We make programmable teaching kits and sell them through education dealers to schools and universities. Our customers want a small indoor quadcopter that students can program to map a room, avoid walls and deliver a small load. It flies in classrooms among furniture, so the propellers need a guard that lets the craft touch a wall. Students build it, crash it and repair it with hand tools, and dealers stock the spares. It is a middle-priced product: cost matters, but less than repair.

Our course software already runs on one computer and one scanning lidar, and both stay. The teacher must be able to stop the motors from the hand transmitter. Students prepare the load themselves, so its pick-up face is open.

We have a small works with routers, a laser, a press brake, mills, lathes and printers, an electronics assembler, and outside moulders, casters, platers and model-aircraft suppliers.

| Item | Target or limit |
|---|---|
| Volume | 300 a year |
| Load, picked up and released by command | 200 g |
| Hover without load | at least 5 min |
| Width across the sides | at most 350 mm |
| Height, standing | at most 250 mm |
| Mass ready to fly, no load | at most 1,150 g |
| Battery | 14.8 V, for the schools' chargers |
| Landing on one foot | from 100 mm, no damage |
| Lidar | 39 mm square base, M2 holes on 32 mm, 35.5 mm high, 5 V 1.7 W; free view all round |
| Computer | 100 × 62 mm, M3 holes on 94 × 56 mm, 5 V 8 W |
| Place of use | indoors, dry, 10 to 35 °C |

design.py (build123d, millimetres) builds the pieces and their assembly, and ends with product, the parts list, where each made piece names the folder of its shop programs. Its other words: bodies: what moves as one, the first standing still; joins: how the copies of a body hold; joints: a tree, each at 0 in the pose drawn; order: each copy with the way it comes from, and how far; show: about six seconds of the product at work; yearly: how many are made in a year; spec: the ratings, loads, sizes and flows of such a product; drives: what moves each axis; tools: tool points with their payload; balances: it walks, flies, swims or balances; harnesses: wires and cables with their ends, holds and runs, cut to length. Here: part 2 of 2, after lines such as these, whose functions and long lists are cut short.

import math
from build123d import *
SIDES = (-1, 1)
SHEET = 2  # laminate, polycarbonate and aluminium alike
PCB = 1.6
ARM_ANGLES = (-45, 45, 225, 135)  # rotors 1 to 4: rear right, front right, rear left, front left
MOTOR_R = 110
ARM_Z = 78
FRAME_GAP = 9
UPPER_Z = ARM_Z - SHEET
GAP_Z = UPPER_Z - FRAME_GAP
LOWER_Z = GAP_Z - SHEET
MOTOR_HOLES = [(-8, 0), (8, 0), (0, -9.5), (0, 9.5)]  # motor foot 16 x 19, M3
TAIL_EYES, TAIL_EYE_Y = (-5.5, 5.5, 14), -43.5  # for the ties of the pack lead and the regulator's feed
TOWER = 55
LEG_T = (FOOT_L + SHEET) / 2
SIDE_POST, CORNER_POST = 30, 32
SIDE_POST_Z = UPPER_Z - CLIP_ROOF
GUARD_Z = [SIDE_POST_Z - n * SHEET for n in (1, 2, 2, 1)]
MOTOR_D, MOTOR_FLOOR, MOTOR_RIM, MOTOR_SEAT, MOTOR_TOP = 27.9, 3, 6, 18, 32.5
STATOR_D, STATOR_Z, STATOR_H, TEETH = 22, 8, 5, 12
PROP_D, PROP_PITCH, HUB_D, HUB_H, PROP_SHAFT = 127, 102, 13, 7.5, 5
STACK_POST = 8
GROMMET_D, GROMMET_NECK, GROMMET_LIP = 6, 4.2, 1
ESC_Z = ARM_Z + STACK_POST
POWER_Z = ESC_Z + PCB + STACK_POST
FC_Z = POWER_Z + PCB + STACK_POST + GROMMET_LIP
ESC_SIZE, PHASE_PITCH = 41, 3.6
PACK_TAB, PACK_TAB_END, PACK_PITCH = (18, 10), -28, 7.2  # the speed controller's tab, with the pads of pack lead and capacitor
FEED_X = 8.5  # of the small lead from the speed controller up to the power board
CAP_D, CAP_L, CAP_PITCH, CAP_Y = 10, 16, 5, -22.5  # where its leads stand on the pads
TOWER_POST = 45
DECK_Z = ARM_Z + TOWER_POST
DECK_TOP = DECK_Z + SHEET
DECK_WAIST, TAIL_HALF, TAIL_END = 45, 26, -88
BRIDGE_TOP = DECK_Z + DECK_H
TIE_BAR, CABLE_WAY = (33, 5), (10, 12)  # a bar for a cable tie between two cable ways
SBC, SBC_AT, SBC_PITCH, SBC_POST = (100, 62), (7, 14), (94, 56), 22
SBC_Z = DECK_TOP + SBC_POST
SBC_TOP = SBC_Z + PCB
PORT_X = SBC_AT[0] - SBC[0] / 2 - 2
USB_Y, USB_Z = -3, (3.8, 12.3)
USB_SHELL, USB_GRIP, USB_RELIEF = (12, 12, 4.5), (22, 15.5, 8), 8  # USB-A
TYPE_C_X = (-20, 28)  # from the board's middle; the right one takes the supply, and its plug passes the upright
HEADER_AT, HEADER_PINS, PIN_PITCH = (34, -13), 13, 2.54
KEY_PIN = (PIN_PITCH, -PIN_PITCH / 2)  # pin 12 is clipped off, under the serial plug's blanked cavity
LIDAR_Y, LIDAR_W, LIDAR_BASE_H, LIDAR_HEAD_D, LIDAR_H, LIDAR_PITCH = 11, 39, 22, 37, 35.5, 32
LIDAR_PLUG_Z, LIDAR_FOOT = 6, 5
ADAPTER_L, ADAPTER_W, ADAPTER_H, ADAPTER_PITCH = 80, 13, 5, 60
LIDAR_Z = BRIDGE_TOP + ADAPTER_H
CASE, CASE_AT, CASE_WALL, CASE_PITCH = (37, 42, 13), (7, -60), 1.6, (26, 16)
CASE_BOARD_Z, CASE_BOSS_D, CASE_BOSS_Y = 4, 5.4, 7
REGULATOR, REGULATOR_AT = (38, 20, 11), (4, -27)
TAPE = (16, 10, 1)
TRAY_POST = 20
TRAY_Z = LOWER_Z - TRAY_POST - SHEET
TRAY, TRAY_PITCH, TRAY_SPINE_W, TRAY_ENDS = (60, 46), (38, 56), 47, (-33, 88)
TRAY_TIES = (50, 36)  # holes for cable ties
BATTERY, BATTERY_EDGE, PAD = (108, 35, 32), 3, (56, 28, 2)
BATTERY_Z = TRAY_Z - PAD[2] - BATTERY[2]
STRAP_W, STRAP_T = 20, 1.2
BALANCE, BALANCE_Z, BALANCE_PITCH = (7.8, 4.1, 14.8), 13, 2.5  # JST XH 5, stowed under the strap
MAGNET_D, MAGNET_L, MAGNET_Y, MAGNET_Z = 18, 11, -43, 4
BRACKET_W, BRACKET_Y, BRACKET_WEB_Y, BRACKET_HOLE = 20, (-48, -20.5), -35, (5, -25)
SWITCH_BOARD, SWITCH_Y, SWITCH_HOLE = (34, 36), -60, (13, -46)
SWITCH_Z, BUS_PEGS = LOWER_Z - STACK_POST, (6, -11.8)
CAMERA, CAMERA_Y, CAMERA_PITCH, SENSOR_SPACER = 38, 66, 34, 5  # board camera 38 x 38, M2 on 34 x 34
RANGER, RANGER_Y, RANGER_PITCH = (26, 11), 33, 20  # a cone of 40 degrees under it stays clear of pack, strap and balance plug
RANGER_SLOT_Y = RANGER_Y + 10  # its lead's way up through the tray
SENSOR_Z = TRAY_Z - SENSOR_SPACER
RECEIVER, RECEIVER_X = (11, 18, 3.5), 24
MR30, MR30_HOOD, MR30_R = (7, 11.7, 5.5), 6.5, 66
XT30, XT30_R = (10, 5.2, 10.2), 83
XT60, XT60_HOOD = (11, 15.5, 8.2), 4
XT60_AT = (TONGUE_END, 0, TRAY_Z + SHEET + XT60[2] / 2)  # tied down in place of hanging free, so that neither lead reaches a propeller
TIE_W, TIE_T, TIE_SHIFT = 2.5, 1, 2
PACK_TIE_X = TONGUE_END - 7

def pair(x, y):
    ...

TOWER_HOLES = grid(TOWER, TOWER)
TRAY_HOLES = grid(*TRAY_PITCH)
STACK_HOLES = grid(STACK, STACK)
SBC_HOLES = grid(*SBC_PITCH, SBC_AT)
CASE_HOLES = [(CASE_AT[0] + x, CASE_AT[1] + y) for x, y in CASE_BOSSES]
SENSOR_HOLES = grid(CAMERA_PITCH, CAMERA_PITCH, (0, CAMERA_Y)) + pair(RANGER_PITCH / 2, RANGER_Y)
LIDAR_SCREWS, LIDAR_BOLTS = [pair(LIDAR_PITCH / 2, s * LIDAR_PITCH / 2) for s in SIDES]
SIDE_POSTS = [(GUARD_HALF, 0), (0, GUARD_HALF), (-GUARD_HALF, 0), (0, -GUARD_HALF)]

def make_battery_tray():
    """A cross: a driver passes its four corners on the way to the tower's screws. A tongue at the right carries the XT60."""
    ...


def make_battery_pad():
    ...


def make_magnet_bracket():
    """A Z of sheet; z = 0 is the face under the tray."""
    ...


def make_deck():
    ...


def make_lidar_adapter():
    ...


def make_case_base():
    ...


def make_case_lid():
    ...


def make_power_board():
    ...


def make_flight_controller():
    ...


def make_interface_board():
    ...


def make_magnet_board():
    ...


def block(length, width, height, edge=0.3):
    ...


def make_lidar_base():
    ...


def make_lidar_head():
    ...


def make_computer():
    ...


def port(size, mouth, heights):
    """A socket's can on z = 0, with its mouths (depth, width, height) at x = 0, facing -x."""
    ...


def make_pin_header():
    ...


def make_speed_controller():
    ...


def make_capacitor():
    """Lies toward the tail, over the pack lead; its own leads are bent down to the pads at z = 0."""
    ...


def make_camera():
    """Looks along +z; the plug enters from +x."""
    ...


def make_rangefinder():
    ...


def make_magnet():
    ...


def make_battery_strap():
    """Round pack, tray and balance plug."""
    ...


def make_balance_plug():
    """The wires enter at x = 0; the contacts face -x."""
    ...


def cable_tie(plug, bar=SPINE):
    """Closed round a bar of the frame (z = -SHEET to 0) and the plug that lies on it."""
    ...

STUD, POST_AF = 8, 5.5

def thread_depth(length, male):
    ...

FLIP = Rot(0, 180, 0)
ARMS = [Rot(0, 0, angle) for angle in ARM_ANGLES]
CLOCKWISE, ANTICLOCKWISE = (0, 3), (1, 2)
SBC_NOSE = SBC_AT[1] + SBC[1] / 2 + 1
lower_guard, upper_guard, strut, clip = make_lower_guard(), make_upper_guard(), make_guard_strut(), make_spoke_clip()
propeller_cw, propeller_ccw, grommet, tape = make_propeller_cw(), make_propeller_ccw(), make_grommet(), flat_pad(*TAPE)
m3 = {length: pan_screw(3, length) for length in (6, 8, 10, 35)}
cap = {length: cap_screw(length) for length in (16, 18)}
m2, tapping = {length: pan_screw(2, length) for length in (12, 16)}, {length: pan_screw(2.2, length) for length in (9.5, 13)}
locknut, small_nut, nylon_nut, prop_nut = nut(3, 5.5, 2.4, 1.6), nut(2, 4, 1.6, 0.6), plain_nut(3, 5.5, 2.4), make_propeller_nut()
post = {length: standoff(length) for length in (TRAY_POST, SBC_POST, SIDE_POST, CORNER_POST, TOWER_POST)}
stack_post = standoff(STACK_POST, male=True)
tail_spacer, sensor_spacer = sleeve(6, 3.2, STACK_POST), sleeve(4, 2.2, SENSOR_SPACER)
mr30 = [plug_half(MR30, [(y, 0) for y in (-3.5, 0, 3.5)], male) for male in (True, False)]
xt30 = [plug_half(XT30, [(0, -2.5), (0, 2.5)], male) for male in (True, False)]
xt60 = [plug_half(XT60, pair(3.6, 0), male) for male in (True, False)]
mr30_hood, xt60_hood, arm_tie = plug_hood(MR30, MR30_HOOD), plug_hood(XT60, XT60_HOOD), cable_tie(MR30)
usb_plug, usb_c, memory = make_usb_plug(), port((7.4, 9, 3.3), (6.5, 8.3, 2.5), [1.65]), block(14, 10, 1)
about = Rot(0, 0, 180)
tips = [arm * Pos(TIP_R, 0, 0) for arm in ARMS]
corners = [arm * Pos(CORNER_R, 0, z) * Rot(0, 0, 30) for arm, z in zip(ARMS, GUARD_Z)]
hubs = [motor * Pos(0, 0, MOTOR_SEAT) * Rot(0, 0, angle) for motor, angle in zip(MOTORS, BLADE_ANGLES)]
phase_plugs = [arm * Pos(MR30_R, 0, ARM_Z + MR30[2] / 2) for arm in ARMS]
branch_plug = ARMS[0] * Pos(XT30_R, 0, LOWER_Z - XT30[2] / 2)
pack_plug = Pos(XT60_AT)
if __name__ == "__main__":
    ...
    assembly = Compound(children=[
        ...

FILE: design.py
        *[hubs[n] * Pos(0, 0, HUB_H) * prop_nut for n in ANTICLOCKWISE],  # Black propeller nut

        *[Pos(0, 0, z) * arm * Rot(0, 0, -45) * lower_guard for arm, z in zip(ARMS, GUARD_Z)],  # Lower guard
        *[Pos(0, 0, z + SHEET + CORNER_POST) * arm * Rot(0, 0, -45) * upper_guard for arm, z in zip(ARMS, GUARD_Z)],  # Upper guard
        *[tip * Pos(0, 0, z - SHEET) * strut for tip, z in zip(tips, GUARD_Z)],  # Guard strut
        *[tip * Pos(0, 0, GAP_Z + FRAME_GAP / 2) * Rot(0 if z == max(GUARD_Z) else 180, 0, 0) * clip for tip, z in zip(tips, GUARD_Z)],  # Spoke clip
        *[tip * Pos(0, 0, ARM_Z) * cap[18] for tip in tips],  # Spoke screw
        *[tip * Pos(0, 0, LOWER_Z) * FLIP * Rot(0, 0, 30) * locknut for tip in tips],  # Spoke nut
        *[place * Pos(0, 0, SHEET) * post[CORNER_POST] for place in corners],  # Corner post
        *[place * Pos(0, 0, -SHEET) * FLIP * m3[10] for place in corners],  # Strut screw
        *[place * Pos(0, 0, CORNER_POST + 2 * SHEET) * m3[8] for place in corners],  # Corner screw
        *[Pos(x, y, SIDE_POST_Z) * Rot(0, 0, 30 if x else 0) * post[SIDE_POST] for x, y in SIDE_POSTS],  # Side post
        *[Pos(x, y, SIDE_POST_Z - 2 * SHEET) * FLIP * m3[10] for x, y in SIDE_POSTS],  # Lap screw
        *[Pos(x, y, SIDE_POST_Z + SIDE_POST + 2 * SHEET) * m3[10] for x, y in SIDE_POSTS],  # Lap screw

        *[Pos(x, y, ESC_Z) * FLIP * stack_post for x, y in STACK_HOLES],  # Low stack post
        *[Pos(x, y, UPPER_Z) * FLIP * m3[8] for x, y in STACK_HOLES],  # Stack screw
        Pos(0, 0, ESC_Z) * make_speed_controller(),  # Speed controller-1
        Pos(0, CAP_Y, ESC_Z + PCB) * make_capacitor(),  # Capacitor-1
        *[Pos(x, y, POWER_Z) * FLIP * stack_post for x, y in STACK_HOLES],  # Middle stack post
        Pos(0, 0, POWER_Z) * make_power_board(),  # Power board-1
        *[Pos(x, y, FC_Z - GROMMET_LIP) * FLIP * stack_post for x, y in STACK_HOLES],  # Top stack post
        *[Pos(x, y, FC_Z) * grommet for x, y in STACK_HOLES],  # Grommet
        Pos(0, 0, FC_Z) * make_flight_controller(),  # Flight controller-1
        *[Pos(x, y, FC_Z + PCB + GROMMET_LIP) * nylon_nut for x, y in STACK_HOLES],  # Stack nut
        *[place * mr30[0] for place in phase_plugs],  # Phase plug
        *[place * about * mr30[1] for place in phase_plugs],  # Phase socket
        *[place * Pos(MR30[0], 0, 0) * mr30_hood for place in phase_plugs],  # Phase hood
        *[place * about * Pos(MR30[0], 0, 0) * mr30_hood for place in phase_plugs],  # Phase hood
        *[arm * Pos(MR30_R + TIE_SHIFT, 0, ARM_Z) * arm_tie for arm in ARMS],  # Arm tie

        *[Pos(x, y, ARM_Z) * Rot(0, 0, math.degrees(math.atan2(y, x)) + 30) * post[TOWER_POST] for x, y in TOWER_HOLES],  # Tower post
        *[Pos(x, y, UPPER_Z) * FLIP * m3[8] for x, y in TOWER_HOLES],  # Tower screw
        *[Pos(x, y, DECK_TOP) * m3[8] for x, y in TOWER_HOLES],  # Tower screw
        Pos(0, 0, DECK_Z) * make_deck(),  # Deck-1
        *[Pos(x, y, DECK_TOP) * post[SBC_POST] for x, y in SBC_HOLES],  # Computer post
        *[Pos(x, y, DECK_Z) * FLIP * m3[8] for x, y in SBC_HOLES],  # Computer screw
        *[Pos(x, y, SBC_TOP) * m3[8] for x, y in SBC_HOLES],  # Computer screw
        Pos(*SBC_AT, SBC_Z) * make_computer(),  # Computer-1
        Pos(PORT_X, USB_Y, SBC_TOP) * port((19, 14.6, 16), (12.2, 12.1, 4.6), USB_Z),  # Computer USB stack-1
        Pos(PORT_X, USB_Y + 18, SBC_TOP) * port((21, 16, 13.5), (14, 11.8, 8.4), [6.5]),  # Computer network socket-1
        Pos(PORT_X, USB_Y + 34, SBC_TOP) * port((19, 6, 14.5), (12.2, 4.6, 12.1), [7.5]),  # Computer upright USB-1
        Pos(SBC_AT[0], SBC_NOSE, SBC_TOP) * Rot(0, 0, -90) * port((11, 15, 6.2), (9, 14, 4.6), [3.3]),  # Computer HDMI socket-1
        *[Pos(SBC_AT[0] + x, SBC_NOSE, SBC_TOP) * Rot(0, 0, -90) * usb_c for x in TYPE_C_X],  # Computer type C socket
        Pos(SBC_AT[0] + 4, SBC_AT[1] - 2, SBC_TOP) * block(17, 17, 1.6),  # Computer processor-1
        *[Pos(SBC_AT[0] - 15, SBC_AT[1] - 2 + 7 * s, SBC_TOP) * memory for s in SIDES],  # Computer memory
        Pos(*HEADER_AT, SBC_TOP) * make_pin_header(),  # Computer header-1
        *[Pos(PORT_X, USB_Y, SBC_TOP + z) * usb_plug for z in USB_Z],  # USB plug
        *[Pos(REGULATOR_AT[0] + 9 * s, REGULATOR_AT[1], DECK_TOP) * tape for s in SIDES],  # Foam tape
        Pos(*REGULATOR_AT, DECK_TOP + TAPE[2]) * block(*REGULATOR, 3),  # Regulator-1
        Pos(*CASE_AT, DECK_TOP) * make_case_base(),  # Case base-1
        Pos(*CASE_AT, DECK_TOP + CASE_BOARD_Z) * make_interface_board(),  # Interface board-1
        Pos(*CASE_AT, DECK_TOP) * make_case_lid(),  # Case lid-1
        *[Pos(x, y, DECK_Z) * FLIP * tapping[13] for x, y in CASE_HOLES],  # Case screw
        Pos(0, LIDAR_Y, BRIDGE_TOP) * make_lidar_adapter(),  # Lidar adapter-1
        *[Pos(x, y, LIDAR_Z - 1.6) * m3[10] for x, y in pair(ADAPTER_PITCH / 2, LIDAR_Y)],  # Adapter screw
        *[Pos(x, y, BRIDGE_TOP - SHEET) * FLIP * locknut for x, y in pair(ADAPTER_PITCH / 2, LIDAR_Y)],  # Adapter nut
        Pos(0, LIDAR_Y, LIDAR_Z) * make_lidar_base(),  # Lidar base-1
        Pos(0, LIDAR_Y, LIDAR_Z) * make_lidar_head(),  # Lidar head-1
        *[Pos(x, LIDAR_Y + y, LIDAR_Z + LIDAR_FOOT) * tapping[9.5] for x, y in LIDAR_SCREWS],  # Lidar screw
        *[Pos(x, LIDAR_Y + y, LIDAR_Z + LIDAR_FOOT) * m2[16] for x, y in LIDAR_BOLTS],  # Bridge screw
        *[Pos(x, LIDAR_Y + y, BRIDGE_TOP - SHEET) * FLIP * small_nut for x, y in LIDAR_BOLTS],  # Bridge nut

        *[Pos(x, y, TRAY_Z + SHEET) * post[TRAY_POST] for x, y in TRAY_HOLES],  # Tray post
        *[Pos(x, y, GAP_Z) * m3[8] for x, y in TRAY_HOLES],  # Tray screw
        *[Pos(x, y, TRAY_Z) * FLIP * m3[8] for x, y in TRAY_HOLES],  # Tray screw
        Pos(0, 0, TRAY_Z) * make_battery_tray(),  # Battery tray-1
        Pos(0, 0, TRAY_Z - PAD[2]) * make_battery_pad(),  # Battery pad-1
        Pos(0, 0, BATTERY_Z) * block(*BATTERY, BATTERY_EDGE),  # Battery-1
        Pos(STRAP_W / 2, BATTERY[1] / 2, BATTERY_Z + BALANCE_Z) * make_balance_plug(),  # Balance plug-1
        Pos(0, 0, BATTERY_Z) * make_battery_strap(),  # Battery strap-1
        pack_plug * about * xt60[0],  # Pack plug-1
        pack_plug * xt60[1],  # Pack socket-1
        *[pack_plug * turn * Pos(XT60[0], 0, 0) * xt60_hood for turn in (about, Rot())],  # Pack hood
        Pos(PACK_TIE_X, 0, TRAY_Z + SHEET) * cable_tie(XT60, XT60[1]),  # Pack tie-1
        branch_plug * xt30[0],  # Branch plug-1
        branch_plug * about * xt30[1],  # Branch socket-1
        ARMS[0] * Pos(XT30_R + TIE_SHIFT, 0, LOWER_Z) * FLIP * cable_tie(XT30),  # Branch tie-1
        Pos(0, 0, TRAY_Z) * make_magnet_bracket(),  # Magnet bracket-1
        *[Pos(x, y, TRAY_Z - SHEET) * FLIP * m3[10] for x, y in pair(*BRACKET_HOLE)],  # Bracket screw
        *[Pos(x, y, TRAY_Z + SHEET) * locknut for x, y in pair(*BRACKET_HOLE)],  # Bracket nut
        Pos(0, MAGNET_Y, MAGNET_Z) * make_magnet(),  # Load magnet-1
        Pos(0, MAGNET_Y, MAGNET_Z + MAGNET_L + SHEET) * m3[6],  # Magnet screw-1
        *[Pos(x, y, SWITCH_Z) * tail_spacer for x, y in pair(*SWITCH_HOLE)],  # Tail spacer
        *[Pos(x, y, GAP_Z) * locknut for x, y in pair(*SWITCH_HOLE)],  # Tail nut
        Pos(0, SWITCH_Y, SWITCH_Z) * FLIP * make_magnet_board(),  # Magnet board-1
        *[Pos(x, y, SWITCH_Z - PCB) * FLIP * cap[18] for x, y in pair(*SWITCH_HOLE)],  # Tail screw
        Pos(0, CAMERA_Y, SENSOR_Z) * FLIP * make_camera(),  # Camera-1
        Pos(0, RANGER_Y, SENSOR_Z) * FLIP * make_rangefinder(),  # Rangefinder-1
        *[Pos(x, y, SENSOR_Z) * sensor_spacer for x, y in SENSOR_HOLES],  # Sensor spacer
        *[Pos(x, y, SENSOR_Z - PCB) * FLIP * m2[12] for x, y in SENSOR_HOLES],  # Sensor screw
        *[Pos(x, y, TRAY_Z + SHEET) * small_nut for x, y in SENSOR_HOLES],  # Sensor nut
        Pos(RECEIVER_X, 0, LOWER_Z - TAPE[2]) * Rot(0, 0, 90) * tape,  # Foam tape
        Pos(RECEIVER_X, 0, LOWER_Z - TAPE[2] - RECEIVER[2]) * block(*RECEIVER, 0.8),  # Receiver-1
    ])


# ---------------------------------------------------------------- product


def copies(name, count, first=1):
    return [f"{name}-{n}" for n in range(first, first + count)]


def made(folder, material, finish):
    return {"folder": folder, "material": material, "finish": finish}


def bought(name, material, finish, grams, **more):
    return {"bought": name, "material": material, "finish": finish, "grams": grams, **more}


def m3_thread(start, end, male=False, at=(0, 0)):
    return {"male": male, "d": 3, "pitch": 0.5, "from": [*at, start], "to": [*at, end]}


def nylon_post(length, male=False, finish="black plastic"):
    depth = thread_depth(length, male)
    name = f"male-female hexagon standoff M3 x {length} + {STUD}" if male else f"hexagon standoff M3 x {length}, female-female"
    return bought(f"{name}, {POST_AF} across flats, nylon", "PA6", finish, round(0.026 * length + 0.05 * male, 2),
                  threads=[m3_thread(length, length - depth), m3_thread(0, -STUD if male else depth, male)])


def nylon_spacer(size, length, grams):
    return bought(f"round spacer {size} x {length}, nylon", "PA6", "black plastic", grams)


def pan_head(length, size="M3"):
    return {"bought": f"ISO7045 {size}x{length}"}


def cap_head(length):
    return {"bought": f"ISO4762 M3x{length}", "finish": "zinc steel"}


LAMINATE = "phenolic laminate"
BLACK, WHITE, YELLOW = "black plastic", "white plastic", "#e8b021 plastic"
MOTOR = "racing outrunner motor RS2205 with vented base, brushless, 2300 KV, M5 shaft"
LIDAR = "360 degree time-of-flight lidar with its own spindle motor, 12 m, 5 V 1.7 W"
COMPUTER = "single-board computer 100 x 62, 5 V 8 W"
PHASE_PAIR, PACK_PAIR, BRANCH_PAIR = "MR30 connector pair with hoods", "XT60 connector pair with hoods", "XT30 connector pair"
LOCKNUT = {"bought": "ISO10511 M3"}
PROPELLER_NUT = bought("flanged propeller lock nut M5 with nylon insert, aluminium", "aluminium", "aluminium", 0.7,
                       threads=[{"male": False, "d": PROP_SHAFT, "pitch": 0.8, "from": [0, 0, 0], "to": [0, 0, 4.7]}])
CABLE_TIE = bought("cable tie 2.5 x 100, nylon, 80 N", "PA6", BLACK, 0.2, flexible=True)

PIECES = {
    "Lower plate": made("lower_plate", LAMINATE, BLACK),
    "Upper plate": made("upper_plate", LAMINATE, BLACK),
    "Leg": made("leg", LAMINATE, BLACK),
    "Battery tray": made("battery_tray", LAMINATE, BLACK),
    "Foot": made("foot", "acetal (POM)", WHITE),
    "Motor pillar": made("motor_pillar", "ASA", BLACK),
    "Lower guard": made("lower_guard", "PC", "clear"),
    "Upper guard": made("upper_guard", "PC", "clear"),
    "Guard strut": made("guard_strut", LAMINATE, BLACK),
    "Spoke clip": made("spoke_clip", "ASA", BLACK),
    "Deck": made("deck", "aluminium 5052-H32", "black anodised"),
    "Magnet bracket": made("magnet_bracket", "aluminium 5052-H32", "black anodised"),
    "Battery pad": made("battery_pad", "rubber EPDM", "black rubber"),
    "Lidar adapter": made("lidar_adapter", "PETG", WHITE),
    "Case base": made("case_base", "PETG", BLACK),
    "Case lid": made("case_lid", "PETG", BLACK),
    "Power board": made("power_board", "FR4", "white plastic"),
    "Flight controller": made("flight_controller", "FR4", "white plastic"),
    "Interface board": made("interface_board", "FR4", "#1d5a7a plastic"),
    "Magnet board": made("magnet_board", "FR4", "#1d5a7a plastic"),

    "Motor base": bought(MOTOR, "aluminium 7075", "#d2321e paint", 4.4, threads=[m3_thread(0, MOTOR_FLOOR, at=p) for p in MOTOR_HOLES]),
    "Motor bearing": bought(MOTOR, "bearing steel", "steel", 0.8),
    "Motor stator": bought(MOTOR, "silicon steel", "steel", 5),
    "Motor winding": bought(MOTOR, "copper", "copper", 4.6),
    "Motor magnets": bought(MOTOR, "neodymium magnet", "nickel", 4.3),
    "Motor bell": bought(MOTOR, "aluminium and steel", "black anodised", 6.6),
    "Motor shaft": bought(MOTOR, "hardened steel", "steel", 3.4, threads=[{"male": True, "d": PROP_SHAFT, "pitch": 0.8, "from": [0, 0, MOTOR_SEAT + 3], "to": [0, 0, MOTOR_TOP]}]),
    "Motor clip": bought(MOTOR, "spring steel", "blackened steel", 0.1),
    "Propeller CW": bought("three-blade propeller 5 x 4 inch, clockwise, bore 5", "PC", "#4a433e plastic", 3.5),
    "Propeller CCW": bought("three-blade propeller 5 x 4 inch, anticlockwise, bore 5", "PC", "#4a433e plastic", 3.5),
    "Bright propeller nut": PROPELLER_NUT,
    "Black propeller nut": {**PROPELLER_NUT, "finish": "black anodised"},  # such motors come in two hands of thread; all are right-hand here
    "Speed controller": bought("four-in-one brushless speed controller, 4 x 35 A, 3 to 4 cells, with current sensor", "FR4", BLACK, 12),
    "Capacitor": bought("low-ESR electrolytic capacitor 470 uF 35 V, 10 x 16", "aluminium", "#b9b2c8 paint", 2),
    "Grommet": bought("silicone damping grommet M3", "silicone", "#c0281e rubber", 0.06),
    "Lidar base": bought(LIDAR, "PC", BLACK, 30),
    "Lidar head": bought(LIDAR, "PC", BLACK, 15),
    "Computer": bought(COMPUTER, "FR4", "#1d5a7a plastic", 26),
    "Computer USB stack": bought(COMPUTER, "steel", "nickel", 5),
    "Computer network socket": bought(COMPUTER, "steel", "nickel", 5),
    "Computer upright USB": bought(COMPUTER, "steel", "nickel", 2.5),
    "Computer HDMI socket": bought(COMPUTER, "steel", "nickel", 2),
    "Computer type C socket": bought(COMPUTER, "steel", "nickel", 0.6),
    "Computer processor": bought(COMPUTER, "epoxy", "dark grey plastic", 1.5),
    "Computer memory": bought(COMPUTER, "epoxy", BLACK, 0.4),
    "Computer header": bought(COMPUTER, "PBT", BLACK, 2),
    "USB plug": bought("USB plug, USB-A, moulded on its cable, 2 A", "PVC", BLACK, 5),
    "Regulator": bought("step-down regulator module in shrink sleeve, 7 to 26 V in, 5 V 5 A out", "PVC", "#2c2a28 plastic", 14),
    "Camera": bought("USB camera module 38 x 38 with M12 lens, 720p, 5 V 0.8 W", "FR4", "#1c2a44 plastic", 12),
    "Rangefinder": bought("laser rangefinder sensor module, 4 m, I2C, 5 V 0.1 W", "FR4", "#1d5a7a plastic", 1.2),
    "Receiver": bought("2.4 GHz radio receiver module in shrink sleeve, 5 V 0.5 W", "PVC", BLACK, 1.5),
    "Load magnet": bought("holding electromagnet 18 x 11, 5 V 1.5 W, 20 N", "steel", "nickel", 16, threads=[m3_thread(MAGNET_L, MAGNET_L - 6)]),
    "Battery": bought("lithium polymer battery pack, 4 cells, 14.8 V, 2300 mAh, 45 C", "lithium polymer", "#77797a plastic", 230),
    "Balance plug": bought("JST XH 5 housing of the balance lead", "PA6", WHITE, 0.3),
    "Battery strap": bought("hook-and-loop strap 20 x 200", "fabric", "black fabric", 3),
    "Foam tape": bought("double-sided foam tape pad 16 x 10 x 1", "foam", "black rubber", 0.05),
    "Phase plug": bought(PHASE_PAIR, "PA6", YELLOW, 0.9),
    "Phase socket": bought(PHASE_PAIR, "PA6", YELLOW, 0.9),
    "Phase hood": bought(PHASE_PAIR, "PA6", "grey plastic", 0.2),
    "Pack plug": bought(PACK_PAIR, "PA6", YELLOW, 3.3),
    "Pack socket": bought(PACK_PAIR, "PA6", YELLOW, 3.3),
    "Pack hood": bought(PACK_PAIR, "PA6", "dark grey plastic", 0.4),
    "Branch plug": bought(BRANCH_PAIR, "PA6", YELLOW, 0.9),
    "Branch socket": bought(BRANCH_PAIR, "PA6", YELLOW, 0.9),
    "Arm tie": CABLE_TIE,
    "Branch tie": CABLE_TIE,
    "Pack tie": CABLE_TIE,

    "Corner post": nylon_post(CORNER_POST),
    "Side post": nylon_post(SIDE_POST),
    "Tower post": nylon_post(TOWER_POST),
    "Tray post": nylon_post(TRAY_POST),
    "Computer post": nylon_post(SBC_POST, finish=WHITE),
    **{f"{name} post": nylon_post(STACK_POST, male=True) for name in ("Low stack", "Middle stack", "Top stack")},
    "Tail spacer": nylon_spacer("M3", STACK_POST, 0.18),
    "Sensor spacer": nylon_spacer("M2", SENSOR_SPACER, 0.05),
    "Foot screw": pan_head(35),
    "Motor screw": cap_head(16),
    "Sensor screw": pan_head(12, "M2"),
    "Bridge screw": pan_head(16, "M2"),
    "Case screw": {"bought": "TAPPING 2.2x13"},
    "Lidar screw": {"bought": "TAPPING 2.2x9.5"},
    **{f"{name} nut": {"bought": "ISO10511 M2"} for name in ("Sensor", "Bridge")},
    **{f"{name} screw": cap_head(18) for name in ("Frame", "Spoke", "Tail")},
    **{f"{name} screw": pan_head(10) for name in ("Lap", "Strut", "Adapter", "Bracket")},
    **{f"{name} screw": pan_head(8) for name in ("Corner", "Stack", "Tower", "Tray")},
    "Magnet screw": pan_head(6),
    "Computer screw": bought("nylon pan head screw M3 x 8", "PA6", WHITE, 0.12, threads=[m3_thread(0, -8, male=True)]),
    "Stack nut": bought("nylon hexagon nut M3", "PA6", WHITE, 0.05, threads=[m3_thread(0, 2.4)]),
    **{f"{name} nut": LOCKNUT for name in ("Foot", "Frame", "Spoke", "Adapter", "Bracket", "Tail")},
}

ROTORS = range(1, 5)
PROPELLERS = [["Propeller CW-1", "Bright propeller nut-1"], ["Propeller CCW-1", "Black propeller nut-1"],
              ["Propeller CCW-2", "Black propeller nut-2"], ["Propeller CW-2", "Bright propeller nut-2"]]
COMPUTER_PARTS = [f"Computer {part}-1" for part in ("USB stack", "network socket", "upright USB", "HDMI socket", "processor", "header")]
COMPUTER_PARTS += copies("Computer type C socket", 2) + copies("Computer memory", 2)
ABOVE, BELOW = [0, 0, 1], [0, 0, -1]


def on_arm(rotor, r, t, z=0):
    """A point or direction, given along and across that rotor's arm."""
    return [round(v, 3) for v in Vector(r, t, z).rotate(Axis.Z, ARM_ANGLES[rotor - 1])]


def motor_rotor(n):
    return [f"Motor {part}-{n}" for part in ("bell", "magnets", "shaft", "clip")]


def whole_motor(n):
    return [f"Motor {part}-{n}" for part in ("base", "stator", "winding")] + copies("Motor bearing", 2, 2 * n - 1) + motor_rotor(n)


def put(what, way=None, travel=25):
    step = {"put": [what] if isinstance(what, str) else what}
    return {**step, "from": way, "travel": travel} if way else step


def tied(what):
    return {**put(what), "in_place": "tied"}


ORDER = [
    put("Lower plate-1"),
    put(copies("Tray post", 4), BELOW), put(copies("Tray screw", 4), ABOVE),
    {"group": "magnet board", "steps": [put("Magnet board-1"), put(copies("Tail screw", 2), BELOW), put(copies("Tail spacer", 2), ABOVE)]},
    put("@magnet board", BELOW), put(copies("Tail nut", 2), ABOVE),
    # each foot sets its two leg plates upright and at their distance before the upper plate comes down on the tabs
    *[step for n in ROTORS for step in (put(copies("Leg", 2, 2 * n - 1), on_arm(n, -0.5, 0, 0.866), 90), put(f"Foot-{n}", on_arm(n, 1, 0)),
                                        put(f"Foot screw-{n}", on_arm(n, 0, 1), 45), put(f"Foot nut-{n}", on_arm(n, 0, -1)))],
    put(copies("Motor pillar", 4), ABOVE),
    {"group": "upper frame", "steps": [put("Upper plate-1"), put(copies("Low stack post", 4), ABOVE), put(copies("Stack screw", 4), BELOW)]},
    put("@upper frame", ABOVE),
    put(copies("Frame screw", 2), ABOVE), put(copies("Frame nut", 2), BELOW),
    *[step for n in ROTORS for step in (put(whole_motor(n), ABOVE), put(copies("Motor screw", 4, 4 * n - 3), BELOW))],

    put("Foam tape-3", BELOW, 70), put("Receiver-1", BELOW, 70),
    {"group": "tray", "steps": [
        put("Magnet bracket-1"), put("Load magnet-1", BELOW), put("Magnet screw-1", ABOVE, 40),
        put("Battery tray-1", ABOVE), put(copies("Bracket screw", 2), BELOW, 40), put(copies("Bracket nut", 2), ABOVE),
        put("Battery pad-1", BELOW, 45), put(copies("Sensor spacer", 6), BELOW), put(["Camera-1", "Rangefinder-1"], BELOW),
        put(copies("Sensor screw", 6), BELOW), put(copies("Sensor nut", 6), ABOVE)]},
    put("@tray", BELOW, 60), put(copies("Tray screw", 4, 5), BELOW, 50),

    # all joints on the speed controller are soldered while it lies open
    put("Speed controller-1", ABOVE, 50), put(copies("Middle stack post", 4), ABOVE, 50),
    *[put([f"Phase plug-{n}", f"Phase socket-{n}", f"Phase hood-{n}", f"Phase hood-{n + 4}"], ABOVE) for n in ROTORS],
    tied(copies("Arm tie", 4)),
    put(["Pack plug-1", "Pack hood-1"], [1, 0, 0]), tied("Pack tie-1"), put("Capacitor-1", ABOVE),
    put("Power board-1", ABOVE, 40), put(copies("Top stack post", 4), ABOVE, 40),
    {"put": ["Branch plug-1", "Branch socket-1"], "path": [[0, 0, -15], on_arm(1, 70, 0)]}, tied("Branch tie-1"),
    # all six plugs go into the flight controller before the deck covers it
    {"group": "flight controller", "steps": [put("Flight controller-1"), put(copies("Grommet", 4), ABOVE)]},
    put("@flight controller", ABOVE, 30), put(copies("Stack nut", 4), ABOVE),

    {"group": "computer", "steps": [put(["Computer-1", *COMPUTER_PARTS]), put(copies("Computer post", 4), BELOW), put(copies("Computer screw", 4, 5), ABOVE)]},
    {"group": "deck", "steps": [
        put("Deck-1"), put(copies("Tower post", 4), BELOW), put(copies("Tower screw", 4, 5), ABOVE, 70),
        put("Lidar adapter-1", ABOVE), put(copies("Adapter screw", 2), ABOVE), {"put": copies("Adapter nut", 2), "path": [[0, 0, -6], [0, -60, 0]]},
        put(["Lidar base-1", "Lidar head-1"], ABOVE), put(copies("Lidar screw", 2) + copies("Bridge screw", 2), ABOVE, 45), put(copies("Bridge nut", 2), BELOW, 60),
        put("@computer", [1, 0, 0], 110), put(copies("Computer screw", 4), BELOW, 50),
        put("Case base-1", ABOVE), put("Interface board-1", ABOVE), put("Case lid-1", ABOVE), put(copies("Case screw", 4), BELOW, 50),
        put(copies("Foam tape", 2), ABOVE, 60), {"put": ["Regulator-1"], "path": [[0, 0, 4], [60, 0, 0]]}]},
    put("@deck", ABOVE, 50), put(copies("Tower screw", 4), BELOW, 80), put(copies("USB plug", 2), [-1, 0, 0]),

    *[step for n in (2, 3, 1, 4) for step in (
        {"group": f"guard corner {n}", "steps": [put(f"Lower guard-{n}"), put(f"Guard strut-{n}", BELOW), put(f"Spoke clip-{n}", on_arm(n, -1, 0)),
                                                put(f"Corner post-{n}", ABOVE), put(f"Strut screw-{n}", BELOW)]},
        put(f"@guard corner {n}", on_arm(n, 1, 0)), put(f"Spoke screw-{n}", ABOVE), put(f"Spoke nut-{n}", BELOW))],
    put(copies("Side post", 4), ABOVE), put(copies("Lap screw", 4), BELOW),
    put(["Upper guard-2", "Upper guard-3"], ABOVE), put(["Upper guard-1", "Upper guard-4"], ABOVE),
    put(copies("Corner screw", 4) + copies("Lap screw", 4, 5), ABOVE),
    put([propeller for propeller, _ in PROPELLERS], ABOVE, 16), put([lock for _, lock in PROPELLERS], ABOVE, 10),
    put("Battery-1", BELOW, 45), put("Balance plug-1", BELOW, 45), tied("Battery strap-1"),  # closed by hook and loop, not knotted
    put(["Pack socket-1", "Pack hood-2"], [1, 0, 0], 8),
]

# Supply rails
#   VBAT  14.8 V (16.8 full): pack, XT60 and AWG12 straight to the speed controller's pads, with no fuse or board in the motors' path.
#         17 A in hover, 23 A with payload; plug and wire bear 30 A without end, the drives' rated 49 A for the 170 s that the pack then lasts,
#         and their peak of 100 A for seconds (the copper warms 4 K a second)
#         1.3 A of it go on by "Board feed" to the power board's two fuses, 3 A together
#   VAUX  pack voltage behind the 2 A fuse, 1 A: XT30, regulator on the deck
#   +5VC  5 V, 2.5 A from that regulator, by "Computer supply" to USB-C; from the computer's sockets the camera (0.16 A) and the lidar (0.34 A, 4.8 V at its plug)
#   +5V   5 V, 0.6 A from the power board's converter, behind a 1.5 A fuse: flight controller, receiver and, behind 0.2 A, the rangefinder
#   +5VM  0.3 A from +5V through a 0.9 A limiter on the flight controller: magnet board and its module socket; a short there draws 0.15 A and leaves +5V standing
# Rotors 1 to 4: a 35 A channel of the speed controller each, by "Phases" and "Motor leads"; it reads the back-EMF, so there is no encoder or brake
# Speed controller: commanded by the flight controller through "Motor signals". Computer: "Computer link", serial
# Lidar: spindle driver inside it; "Lidar" to the interface board, "Lidar USB" on to the computer
# Camera: "Camera USB". Rangefinder: "Rangefinder", I2C. Load magnet: switched by the magnet board, "Magnet link" and "Magnet leads"
# Pack: it has no protection chip and comes off to be charged, cell by cell through "Balance lead"; the controller reads its voltage (VSENSE) for the firmware's low-voltage landing
# Stop: there is no button; a radio channel kills the motors through "Receiver", and pulling the XT60 isolates the pack
LEFT, RIGHT, FORE, AFT = [-1, 0, 0], [1, 0, 0], [0, 1, 0], [0, -1, 0]
ESC_TOP = ESC_Z + PCB
PLUG_Z = ARM_Z + MR30[2] / 2
HOOD_END = MR30[0] + MR30_HOOD
PACK_END = XT60[0] + XT60_HOOD
USB_END_X = PORT_X - USB_GRIP[0] - USB_RELIEF
RECEIVER_Z = LOWER_Z - TAPE[2] - RECEIVER[2] / 2
REGULATOR_OUT, REGULATOR_IN = [Vector(REGULATOR_AT[0] + s * REGULATOR[0] / 2, REGULATOR_AT[1], DECK_TOP + TAPE[2] + REGULATOR[2] / 2) for s in SIDES]


def socket(board, ref, **more):
    return {"board": f"{board}-1", "ref": ref, **more}


def end(on, by, at, out, row, **more):
    return {"on": on, "by": by, "at": list(at), "out": out, "row": row, **more}


def lead(name, after, first, second, way, wires, holds=None, far_pins=None, **run):
    """A harness of one run. wires: (net, size and colour, amps), from pin 1 on, each to the like pin or to that in far_pins; None leaves a pin empty."""
    return {"name": name, "after": after, "ends": {"a": first, "b": second}, "holds": holds or {}, "runs": [{"via": ["a", *way, "b"], **run}],
            "wires": [[wire[0], f"a.{pin}", f"b.{far_pins[pin - 1] if far_pins else pin}", *wire[1:]] for pin, wire in enumerate(wires, 1) if wire]}


def ready_made(kind, d, amps, *words, **more):
    return {**lead(*words, [], **more), "cables": [{"kind": kind, "d": d, "from": "a", "to": "b", "amps": amps}]}


def five_volts(amps, *signals, size="AWG28 silicone", rail="+5V"):
    return [(rail, f"{size} red", amps), ("GND", f"{size} black", amps), *[(net, f"{size} {colour}", 0.01) for net, colour in signals]]


def phase_leads(n):
    x, y, _ = [math.copysign(1, v) for v in on_arm(n, 1, 0)]
    across = on_arm(n, 0, x * y)
    phases = [f"M{n}{phase}" for phase in "ABC"]
    return [lead(f"Phases {n}", f"Arm tie-{n}",
                 end("Speed controller-1", "solder", (x * (ESC_SIZE / 2 - 2), y * 1.5 * PHASE_PITCH, ESC_TOP), [x, 0, 0.6], [0, y, 0], pitch=PHASE_PITCH),
                 end(f"Phase socket-{n}", "MR30", on_arm(n, MR30_R - HOOD_END, 0, PLUG_Z), on_arm(n, -1, 0), across, drawn=f"Phase hood-{n + 4}"),
                 [43, [x * 29, y * 12, 90], [x * 33.5, y * 24, 87]],
                 [(net, f"AWG18 silicone {colour}", 12) for net, colour in zip(phases, ("blue", "orange", "black"))]),
            lead(f"Motor leads {n}", f"Arm tie-{n}",
                 end(f"Phase plug-{n}", "MR30", on_arm(n, MR30_R + HOOD_END, 0, PLUG_Z), on_arm(n, 1, 0), across, drawn=f"Phase hood-{n}"),
                 end(f"Motor base-{n}", "lead", on_arm(n, MOTOR_R - MOTOR_D / 2, 0, ARM_Z + 3.4), on_arm(n, -1, 0), across, pitch=2.6),
                 [16.7], [(net, "AWG18 silicone black", 12) for net in phases], cover="bonded")]


PACK_WIRES = [("VBAT", "AWG12 silicone red", 30), ("GND", "AWG12 silicone black", 30)]
HARNESSES = [
    *[harness for n in ROTORS for harness in phase_leads(n)],
    lead("Pack lead", "Pack tie-1", end("Speed controller-1", "solder", (0, PACK_TAB_END + 1, ESC_TOP), AFT, LEFT, pitch=PACK_PITCH),
         end("Pack plug-1", "XT60", Vector(XT60_AT) - (PACK_END, 0, 0), LEFT, FORE, drawn="Pack hood-1"),
         [17, "tail", 81, [8, -59, 77], [21, -60, 63], [31, -44, 53], "tray", 32], PACK_WIRES,
         holds={"tail": {"tie": "Upper plate-1", "at": [0, TAIL_EYE_Y - 0.5, ARM_Z + 5.5], "along": [0, -1, -0.15]},
                "tray": {"tie": "Battery tray-1", "at": [TRAY[0] / 2 + 3, -TRAY_TIES[1] / 2 - 1.6, TRAY_Z + SHEET + 4.6], "along": [0.2, 1, 0]}}),
    lead("Battery lead", "Pack socket-1", end("Battery-1", "lead", (BATTERY[0] / 2, -4, BATTERY_Z + 14), RIGHT, FORE, pitch=5),
         end("Pack socket-1", "XT60", Vector(XT60_AT) + (PACK_END, 0, 0), RIGHT, FORE, drawn="Pack hood-2"),
         [85, [88, -3, 23], [103, -1, 36]], PACK_WIRES),
    lead("Balance lead", "Balance plug-1", end("Battery-1", "lead", (BATTERY[0] / 2, 9, BATTERY_Z + BALANCE_Z), RIGHT, ABOVE, pitch=1.5),
         end("Balance plug-1", "JST XH 5", (STRAP_W / 2, (BATTERY[1] + BALANCE[1]) / 2, BATTERY_Z + BALANCE_Z), RIGHT, ABOVE, drawn="Balance plug-1"),
         [75, [63, 16, 22], [52, 22, 22]],
         [(net, f"AWG24 silicone {colour}", 1) for net, colour in (("GND", "black"), ("CELL1", "blue"), ("CELL2", "yellow"), ("CELL3", "white"), ("VBAT", "red"))]),
    lead("Board feed", "Capacitor-1", end("Speed controller-1", "solder", (FEED_X, ESC_SIZE / 2 - 1.5, ESC_TOP), [0, 1, 0.2], RIGHT, pitch=2.5),
         socket("Power board", "J1", after="Top stack post-1"),
         [38, [FEED_X + 1, 39, 94]], [("VBAT", "AWG22 silicone red", 1.3), ("GND", "AWG22 silicone black", 1.3)]),
    lead("Motor signals", "Stack nut-1", socket("Flight controller", "J6"),
         end("Speed controller-1", "JST SH 8", (0, ESC_SIZE / 2, ESC_TOP + 1.7), FORE, LEFT), [37, [-3, 35, 99]],
         [None, ("GND", "AWG30 silicone black", 0.05), ("CURR", "AWG30 silicone yellow", 0.01), None, *[(f"M{n}", "AWG30 silicone white", 0.01) for n in ROTORS]]),
    lead("Controller supply", "Stack nut-1", socket("Power board", "J4"), socket("Flight controller", "J1"),
         [29, [-25, -6, 116], [-22, 0, 120]], five_volts(0.6, ("VSENSE", "yellow"))),
    lead("Receiver", "Stack nut-1", socket("Flight controller", "J3"),
         end("Receiver-1", "lead", (RECEIVER_X, RECEIVER[1] / 2, RECEIVER_Z), FORE, RIGHT, pitch=2),
         [105, [25, 5, 120], [36, 4, 104], [39, 4, 72], [36, 12, 58], [28, 17, 60]], five_volts(0.1, ("RC_RX", "white"), ("RC_TX", "blue"))),

    ready_made("black coax", 1.4, 0.01, "Aerial", "Receiver-1", end("Receiver-1", "lead", (RECEIVER_X + 3, -RECEIVER[1] / 2, RECEIVER_Z), AFT, RIGHT),
               {"by": "open", "at": on_arm(1, 128, 2, 58), "out": on_arm(1, -1, 0, -0.4)}, [45, "leg", 65, on_arm(1, 98, 7, 49)],
               holds={"leg": {"tie": "Leg-2", "at": on_arm(1, 66, LEG_T - 2, 55), "along": on_arm(1, 1, 0, -0.3)}}),
    lead("Rangefinder", "Stack nut-1", socket("Flight controller", "J5"),
         end("Rangefinder-1", "JST SH 4", (0, RANGER_Y + RANGER[1] / 2, SENSOR_Z - PCB - 1.7), FORE, RIGHT),
         [105, [5, 26, 118], [3, 38, 100], [2, 39, 70], [0, RANGER_SLOT_Y + 2.5, 44]],
         five_volts(0.02, ("SCL", "blue"), ("SDA", "white"), rail="+5VS"), far_pins=(2, 1, 4, 3)),
    lead("Magnet link", "Stack nut-1", socket("Flight controller", "J2"), socket("Magnet board", "J1"),
         [100, [-23, -11, 118], [-34, -8, 104], [-38, -4, 70], [-35, -7, 55], "tray", 70, [-27, -50, 43], [-20, -64, 35]], five_volts(0.3, ("MAGNET", "blue"), size="AWG26 silicone", rail="+5VM"),
         holds={"tray": {"tie": "Battery tray-1", "at": [1.5 - TRAY[0] / 2, -TRAY_TIES[1] / 2, TRAY_Z + SHEET + 1.8], "along": AFT}}),
    lead("Magnet leads", "Tray screw-5", socket("Magnet board", "J2"),
         end("Load magnet-1", "lead", (0, MAGNET_Y - MAGNET_D / 2 + 2, MAGNET_Z + MAGNET_L), ABOVE, RIGHT, pitch=1.5),
         [45], [("+5VM", "AWG26 silicone blue", 0.3), ("COIL", "AWG26 silicone blue", 0.3)]),
    lead("Branch feed", "Branch tie-1", socket("Power board", "J3", out=BELOW),
         end("Branch socket-1", "XT30", on_arm(1, XT30_R - XT30[0], 0, LOWER_Z - XT30[2] / 2), on_arm(1, -1, 0), BELOW, drawn="Branch socket-1"),
         [90, [33, -1, 84], [39, -3, 70], [38, -16, 59], [40, -37, 60]], [("VAUX", "AWG22 silicone red", 1), ("GND", "AWG22 silicone black", 1)]),
    lead("Regulator feed", "Tower screw-1",
         end("Branch plug-1", "XT30", on_arm(1, XT30_R + XT30[0], 0, LOWER_Z - XT30[2] / 2), on_arm(1, 1, 0), BELOW, drawn="Branch plug-1"),
         end("Regulator-1", "lead", REGULATOR_IN - (0, 4, 0), RIGHT, FORE, pitch=2.4),
         [49, on_arm(1, 101, -9, 57), "leg", 46, [27, -56, 66], [16, -54, 78], "tail", 28, [17, -32, 82], "low", 19, "high", 42, [25, -35, 119], [33, -39, 123]],
         [("VAUX", "AWG20 silicone blue", 1), ("GND", "AWG20 silicone black", 1)],
         holds={"leg": {"tie": "Leg-1", "at": on_arm(1, 70, -LEG_T - 3, 59), "along": on_arm(1, -1, 0)},
                "tail": {"tie": "Upper plate-1", "at": [sum(TAIL_EYES[1:]) / 2, TAIL_EYE_Y, ARM_Z + 2.4], "along": FORE},
                # it crosses the propellers' plane taut, behind the tower's post
                **{name: {"tie": "Tower post-3", "at": [TOWER / 2 - 5.2, -TOWER / 2, z], "along": ABOVE} for name, z in (("low", 91), ("high", 110))}}),
    lead("Computer supply", "Tower screw-1", end("Regulator-1", "lead", REGULATOR_OUT, LEFT, FORE, pitch=2.4),
         end("Computer type C socket-2", "USB-C", (SBC_AT[0] + TYPE_C_X[1], SBC_NOSE, SBC_TOP + 1.65), FORE, RIGHT),
         [84, [-23, -19, 130], [-14, -8, 129], [-3, 16, 128], "nose", 76, [22, 58, 130], [28, 76, 140]],
         [("+5VC", "AWG20 silicone red", 2.5), ("GND", "AWG20 silicone black", 2.5)], cover="sleeve",
         holds={"nose": {"tie": "Deck-1", "at": [10, 35, DECK_TOP + 2.4], "along": [1, 0.8, 0]}}),
    lead("Computer link", "Stack nut-1", socket("Flight controller", "J4"),
         end("Computer header-1", "Dupont 4", Vector(*HEADER_AT, SBC_TOP + 2.5) + KEY_PIN + (1.5 * PIN_PITCH, 0), ABOVE, LEFT,
             after="Tower screw-1", keyed="it sits on pins 6, 8, 10 and 12 of the header; cavity 4 is blanked, and pin 12 is clipped off"),
         [55, [26, -5, 119], [44, -4, 120], [52, -6, 128], "post", 65, [62, -8, 144], [66, -11, 158], [53, -14, 171]],
         [("GND", "AWG28 silicone black", 0.01), ("PC_RX", "AWG28 silicone green", 0.01), ("PC_TX", "AWG28 silicone yellow", 0.01)],
         holds={"post": {"tie": "Computer post-3", "at": [SBC_HOLES[2][0], SBC_HOLES[2][1] + 4, SBC_Z - 10], "along": ABOVE}}),
    lead("Lidar", "USB plug-1", end("Lidar base-1", "JST ZH 4", (0, LIDAR_Y - LIDAR_W / 2, LIDAR_Z + LIDAR_PLUG_Z), AFT, RIGHT), socket("Interface board", "J3"),
         [127, [-1, -16, 184], [-5, -9, 171], [-12, -13, 169], [12, -17, 170], [30, -25, 163], [20, -39, 150]],
         [("+5V", "AWG26 silicone orange", 0.34), ("GND", "AWG26 silicone black", 0.34), ("LIDAR_TX", "AWG26 silicone yellow", 0.01), ("LIDAR_RX", "AWG26 silicone green", 0.01)]),
    ready_made("black USB cable", 3.5, 0.4, "Lidar USB", "USB plug-1",
               end("Computer USB stack-1", "USB-A", (USB_END_X, USB_Y, SBC_TOP + USB_Z[1]), LEFT, FORE, drawn="USB plug-2"), socket("Interface board", "J1"),
               [128, [-90, 1, 150], [-86, 8, 129], [-68, 14, 121], [-48, 22, 129], "nose", 137, [22, 31, 133], [36, 12, 137], [20, -8, 142], [-8, 0, 135], "waist",
                110, [-47, 5, 127], [-61, 0, 118], [-75, -6, 122], [-78, -10, 136], [-64, -10, 145], "post", 64, [-27, -26, 138],
                "tail", 112, [-29, -85, 129], [-22, -112, 130], [-2, -122, 131]],
               holds={"nose": {"tie": "Deck-1", "at": [-8, 35, DECK_TOP + 2.2], "along": RIGHT},
                      "waist": {"tie": "Deck-1", "at": [-TIE_BAR[0], TIE_BAR[1], DECK_TOP + 2.2], "along": LEFT},
                      "post": {"by": "tape", "on": "Computer post-1", "at": [SBC_HOLES[0][0], SBC_HOLES[0][1] + 4.7, SBC_Z - 4], "along": [1, 0, -0.3]},
                      "tail": {"tie": "Deck-1", "at": [-TAIL_HALF - 1, CASE_AT[1], DECK_TOP + 2.2], "along": AFT}}),
    ready_made("black USB cable", 2.6, 0.2, "Camera USB", "USB plug-1",
               end("Computer USB stack-1", "USB-A", (USB_END_X, USB_Y, SBC_TOP + USB_Z[0]), LEFT, FORE, drawn="USB plug-1"),
               end("Camera-1", "JST GH 4", (-CAMERA / 2, CAMERA_Y, SENSOR_Z - PCB - 2.4), LEFT, FORE),
               [116, [-84, 9, 150], [-72, 22, 146], [-50, 16, 141], [-33, 14, 124], "post", 84, [-34, 12, 88], [-39, 2, 72], [-35, 5, 55], "tray", 64, [-36, 40, 44], [-44, 56, 38]],
               holds={"post": {"by": "tape", "on": "Tower post-2", "at": [-TOWER / 2 - 1.1, TOWER / 2 - 4.1, 106], "along": BELOW},
                      "tray": {"tie": "Battery tray-1", "at": [1.5 - TRAY[0] / 2, TRAY_TIES[1] / 2, TRAY_Z + SHEET + 1.5], "along": FORE}}),
]

product = {
    "name": "Guarded teaching quadcopter with lidar",
    "yearly": 300,
    "pieces": PIECES,
    "bodies": {"airframe": [], **{f"rotor {n}": motor_rotor(n) + PROPELLERS[n - 1] for n in ROTORS}, "lidar head": ["Lidar head-1"]},
    "joins": [["Capacitor-1", "Speed controller-1", "solder"],  # a bead of silicone also stakes the can to the pack lead
              ["Battery pad-1", "Battery tray-1", "glue"],
              *[[part, "Computer-1", "solder"] for part in COMPUTER_PARTS],
              *[[pad, other, "glue"] for pad in copies("Foam tape", 2) for other in ("Deck-1", "Regulator-1")],
              ["Foam tape-3", "Lower plate-1", "glue"], ["Foam tape-3", "Receiver-1", "glue"],
              *[["Battery strap-1", other, "tie"] for other in ("Battery-1", "Balance plug-1", "Battery tray-1")],  # hook and loop
              *[[f"Arm tie-{n}", other, "tie"] for n in ROTORS for other in ("Upper plate-1", f"Phase plug-{n}")],
              ["Pack tie-1", "Battery tray-1", "tie"], ["Pack tie-1", "Pack plug-1", "tie"],
              ["Branch tie-1", "Lower plate-1", "tie"], ["Branch tie-1", "Branch plug-1", "tie"]],
    "joints": [*[{"name": f"rotor {n}", "type": "hinge", "on": "airframe", "moves": f"rotor {n}", "at": on_arm(n, MOTOR_R, 0, ARM_Z + STATOR_Z), "axis": ABOVE} for n in ROTORS],
               {"name": "lidar", "type": "hinge", "on": "airframe", "moves": "lidar head", "at": [0, LIDAR_Y, LIDAR_Z + LIDAR_BASE_H], "axis": ABOVE}],
    "drives": [*[{"joint": f"rotor {n}", "by": [f"Motor stator-{n}", f"Motor magnets-{n}"], "rated": 0.05, "peak": 0.1, "speed": 204000, "brake": False} for n in ROTORS],
               {"joint": "lidar", "by": ["Lidar base-1", "Lidar head-1"], "rated": 0.002, "peak": 0.004, "speed": 3600, "brake": False}],  # its torques are estimates
    # it stands and lands with a flat load no thicker than MAGNET_Z; a taller one is picked up and let go in the hover
    "tools": [{"on": "Load magnet-1", "at": [0, MAGNET_Y, MAGNET_Z], "payload_kg": 0.2}],
    "balances": True,  # it flies
    "harnesses": HARNESSES,
    "order": ORDER,
    "show": [{"move": {"lidar": 360}, "seconds": 1, "steady": True},
             *[{"move": {"lidar": 360 * scans, **{f"rotor {n + 1}": -360 * cw for n in CLOCKWISE}, **{f"rotor {n + 1}": 360 * ccw for n in ANTICLOCKWISE}}, "seconds": seconds, "steady": True}
               for scans, cw, ccw, seconds in ((2, 1, 1, 1), (4, 6, 6, 2), (5, 9, 8, 1), (6, 12, 11, 1))]],
    "spec": {"grams": 1010,
             "size": [344, 344, None], "volts": 14.8},
}
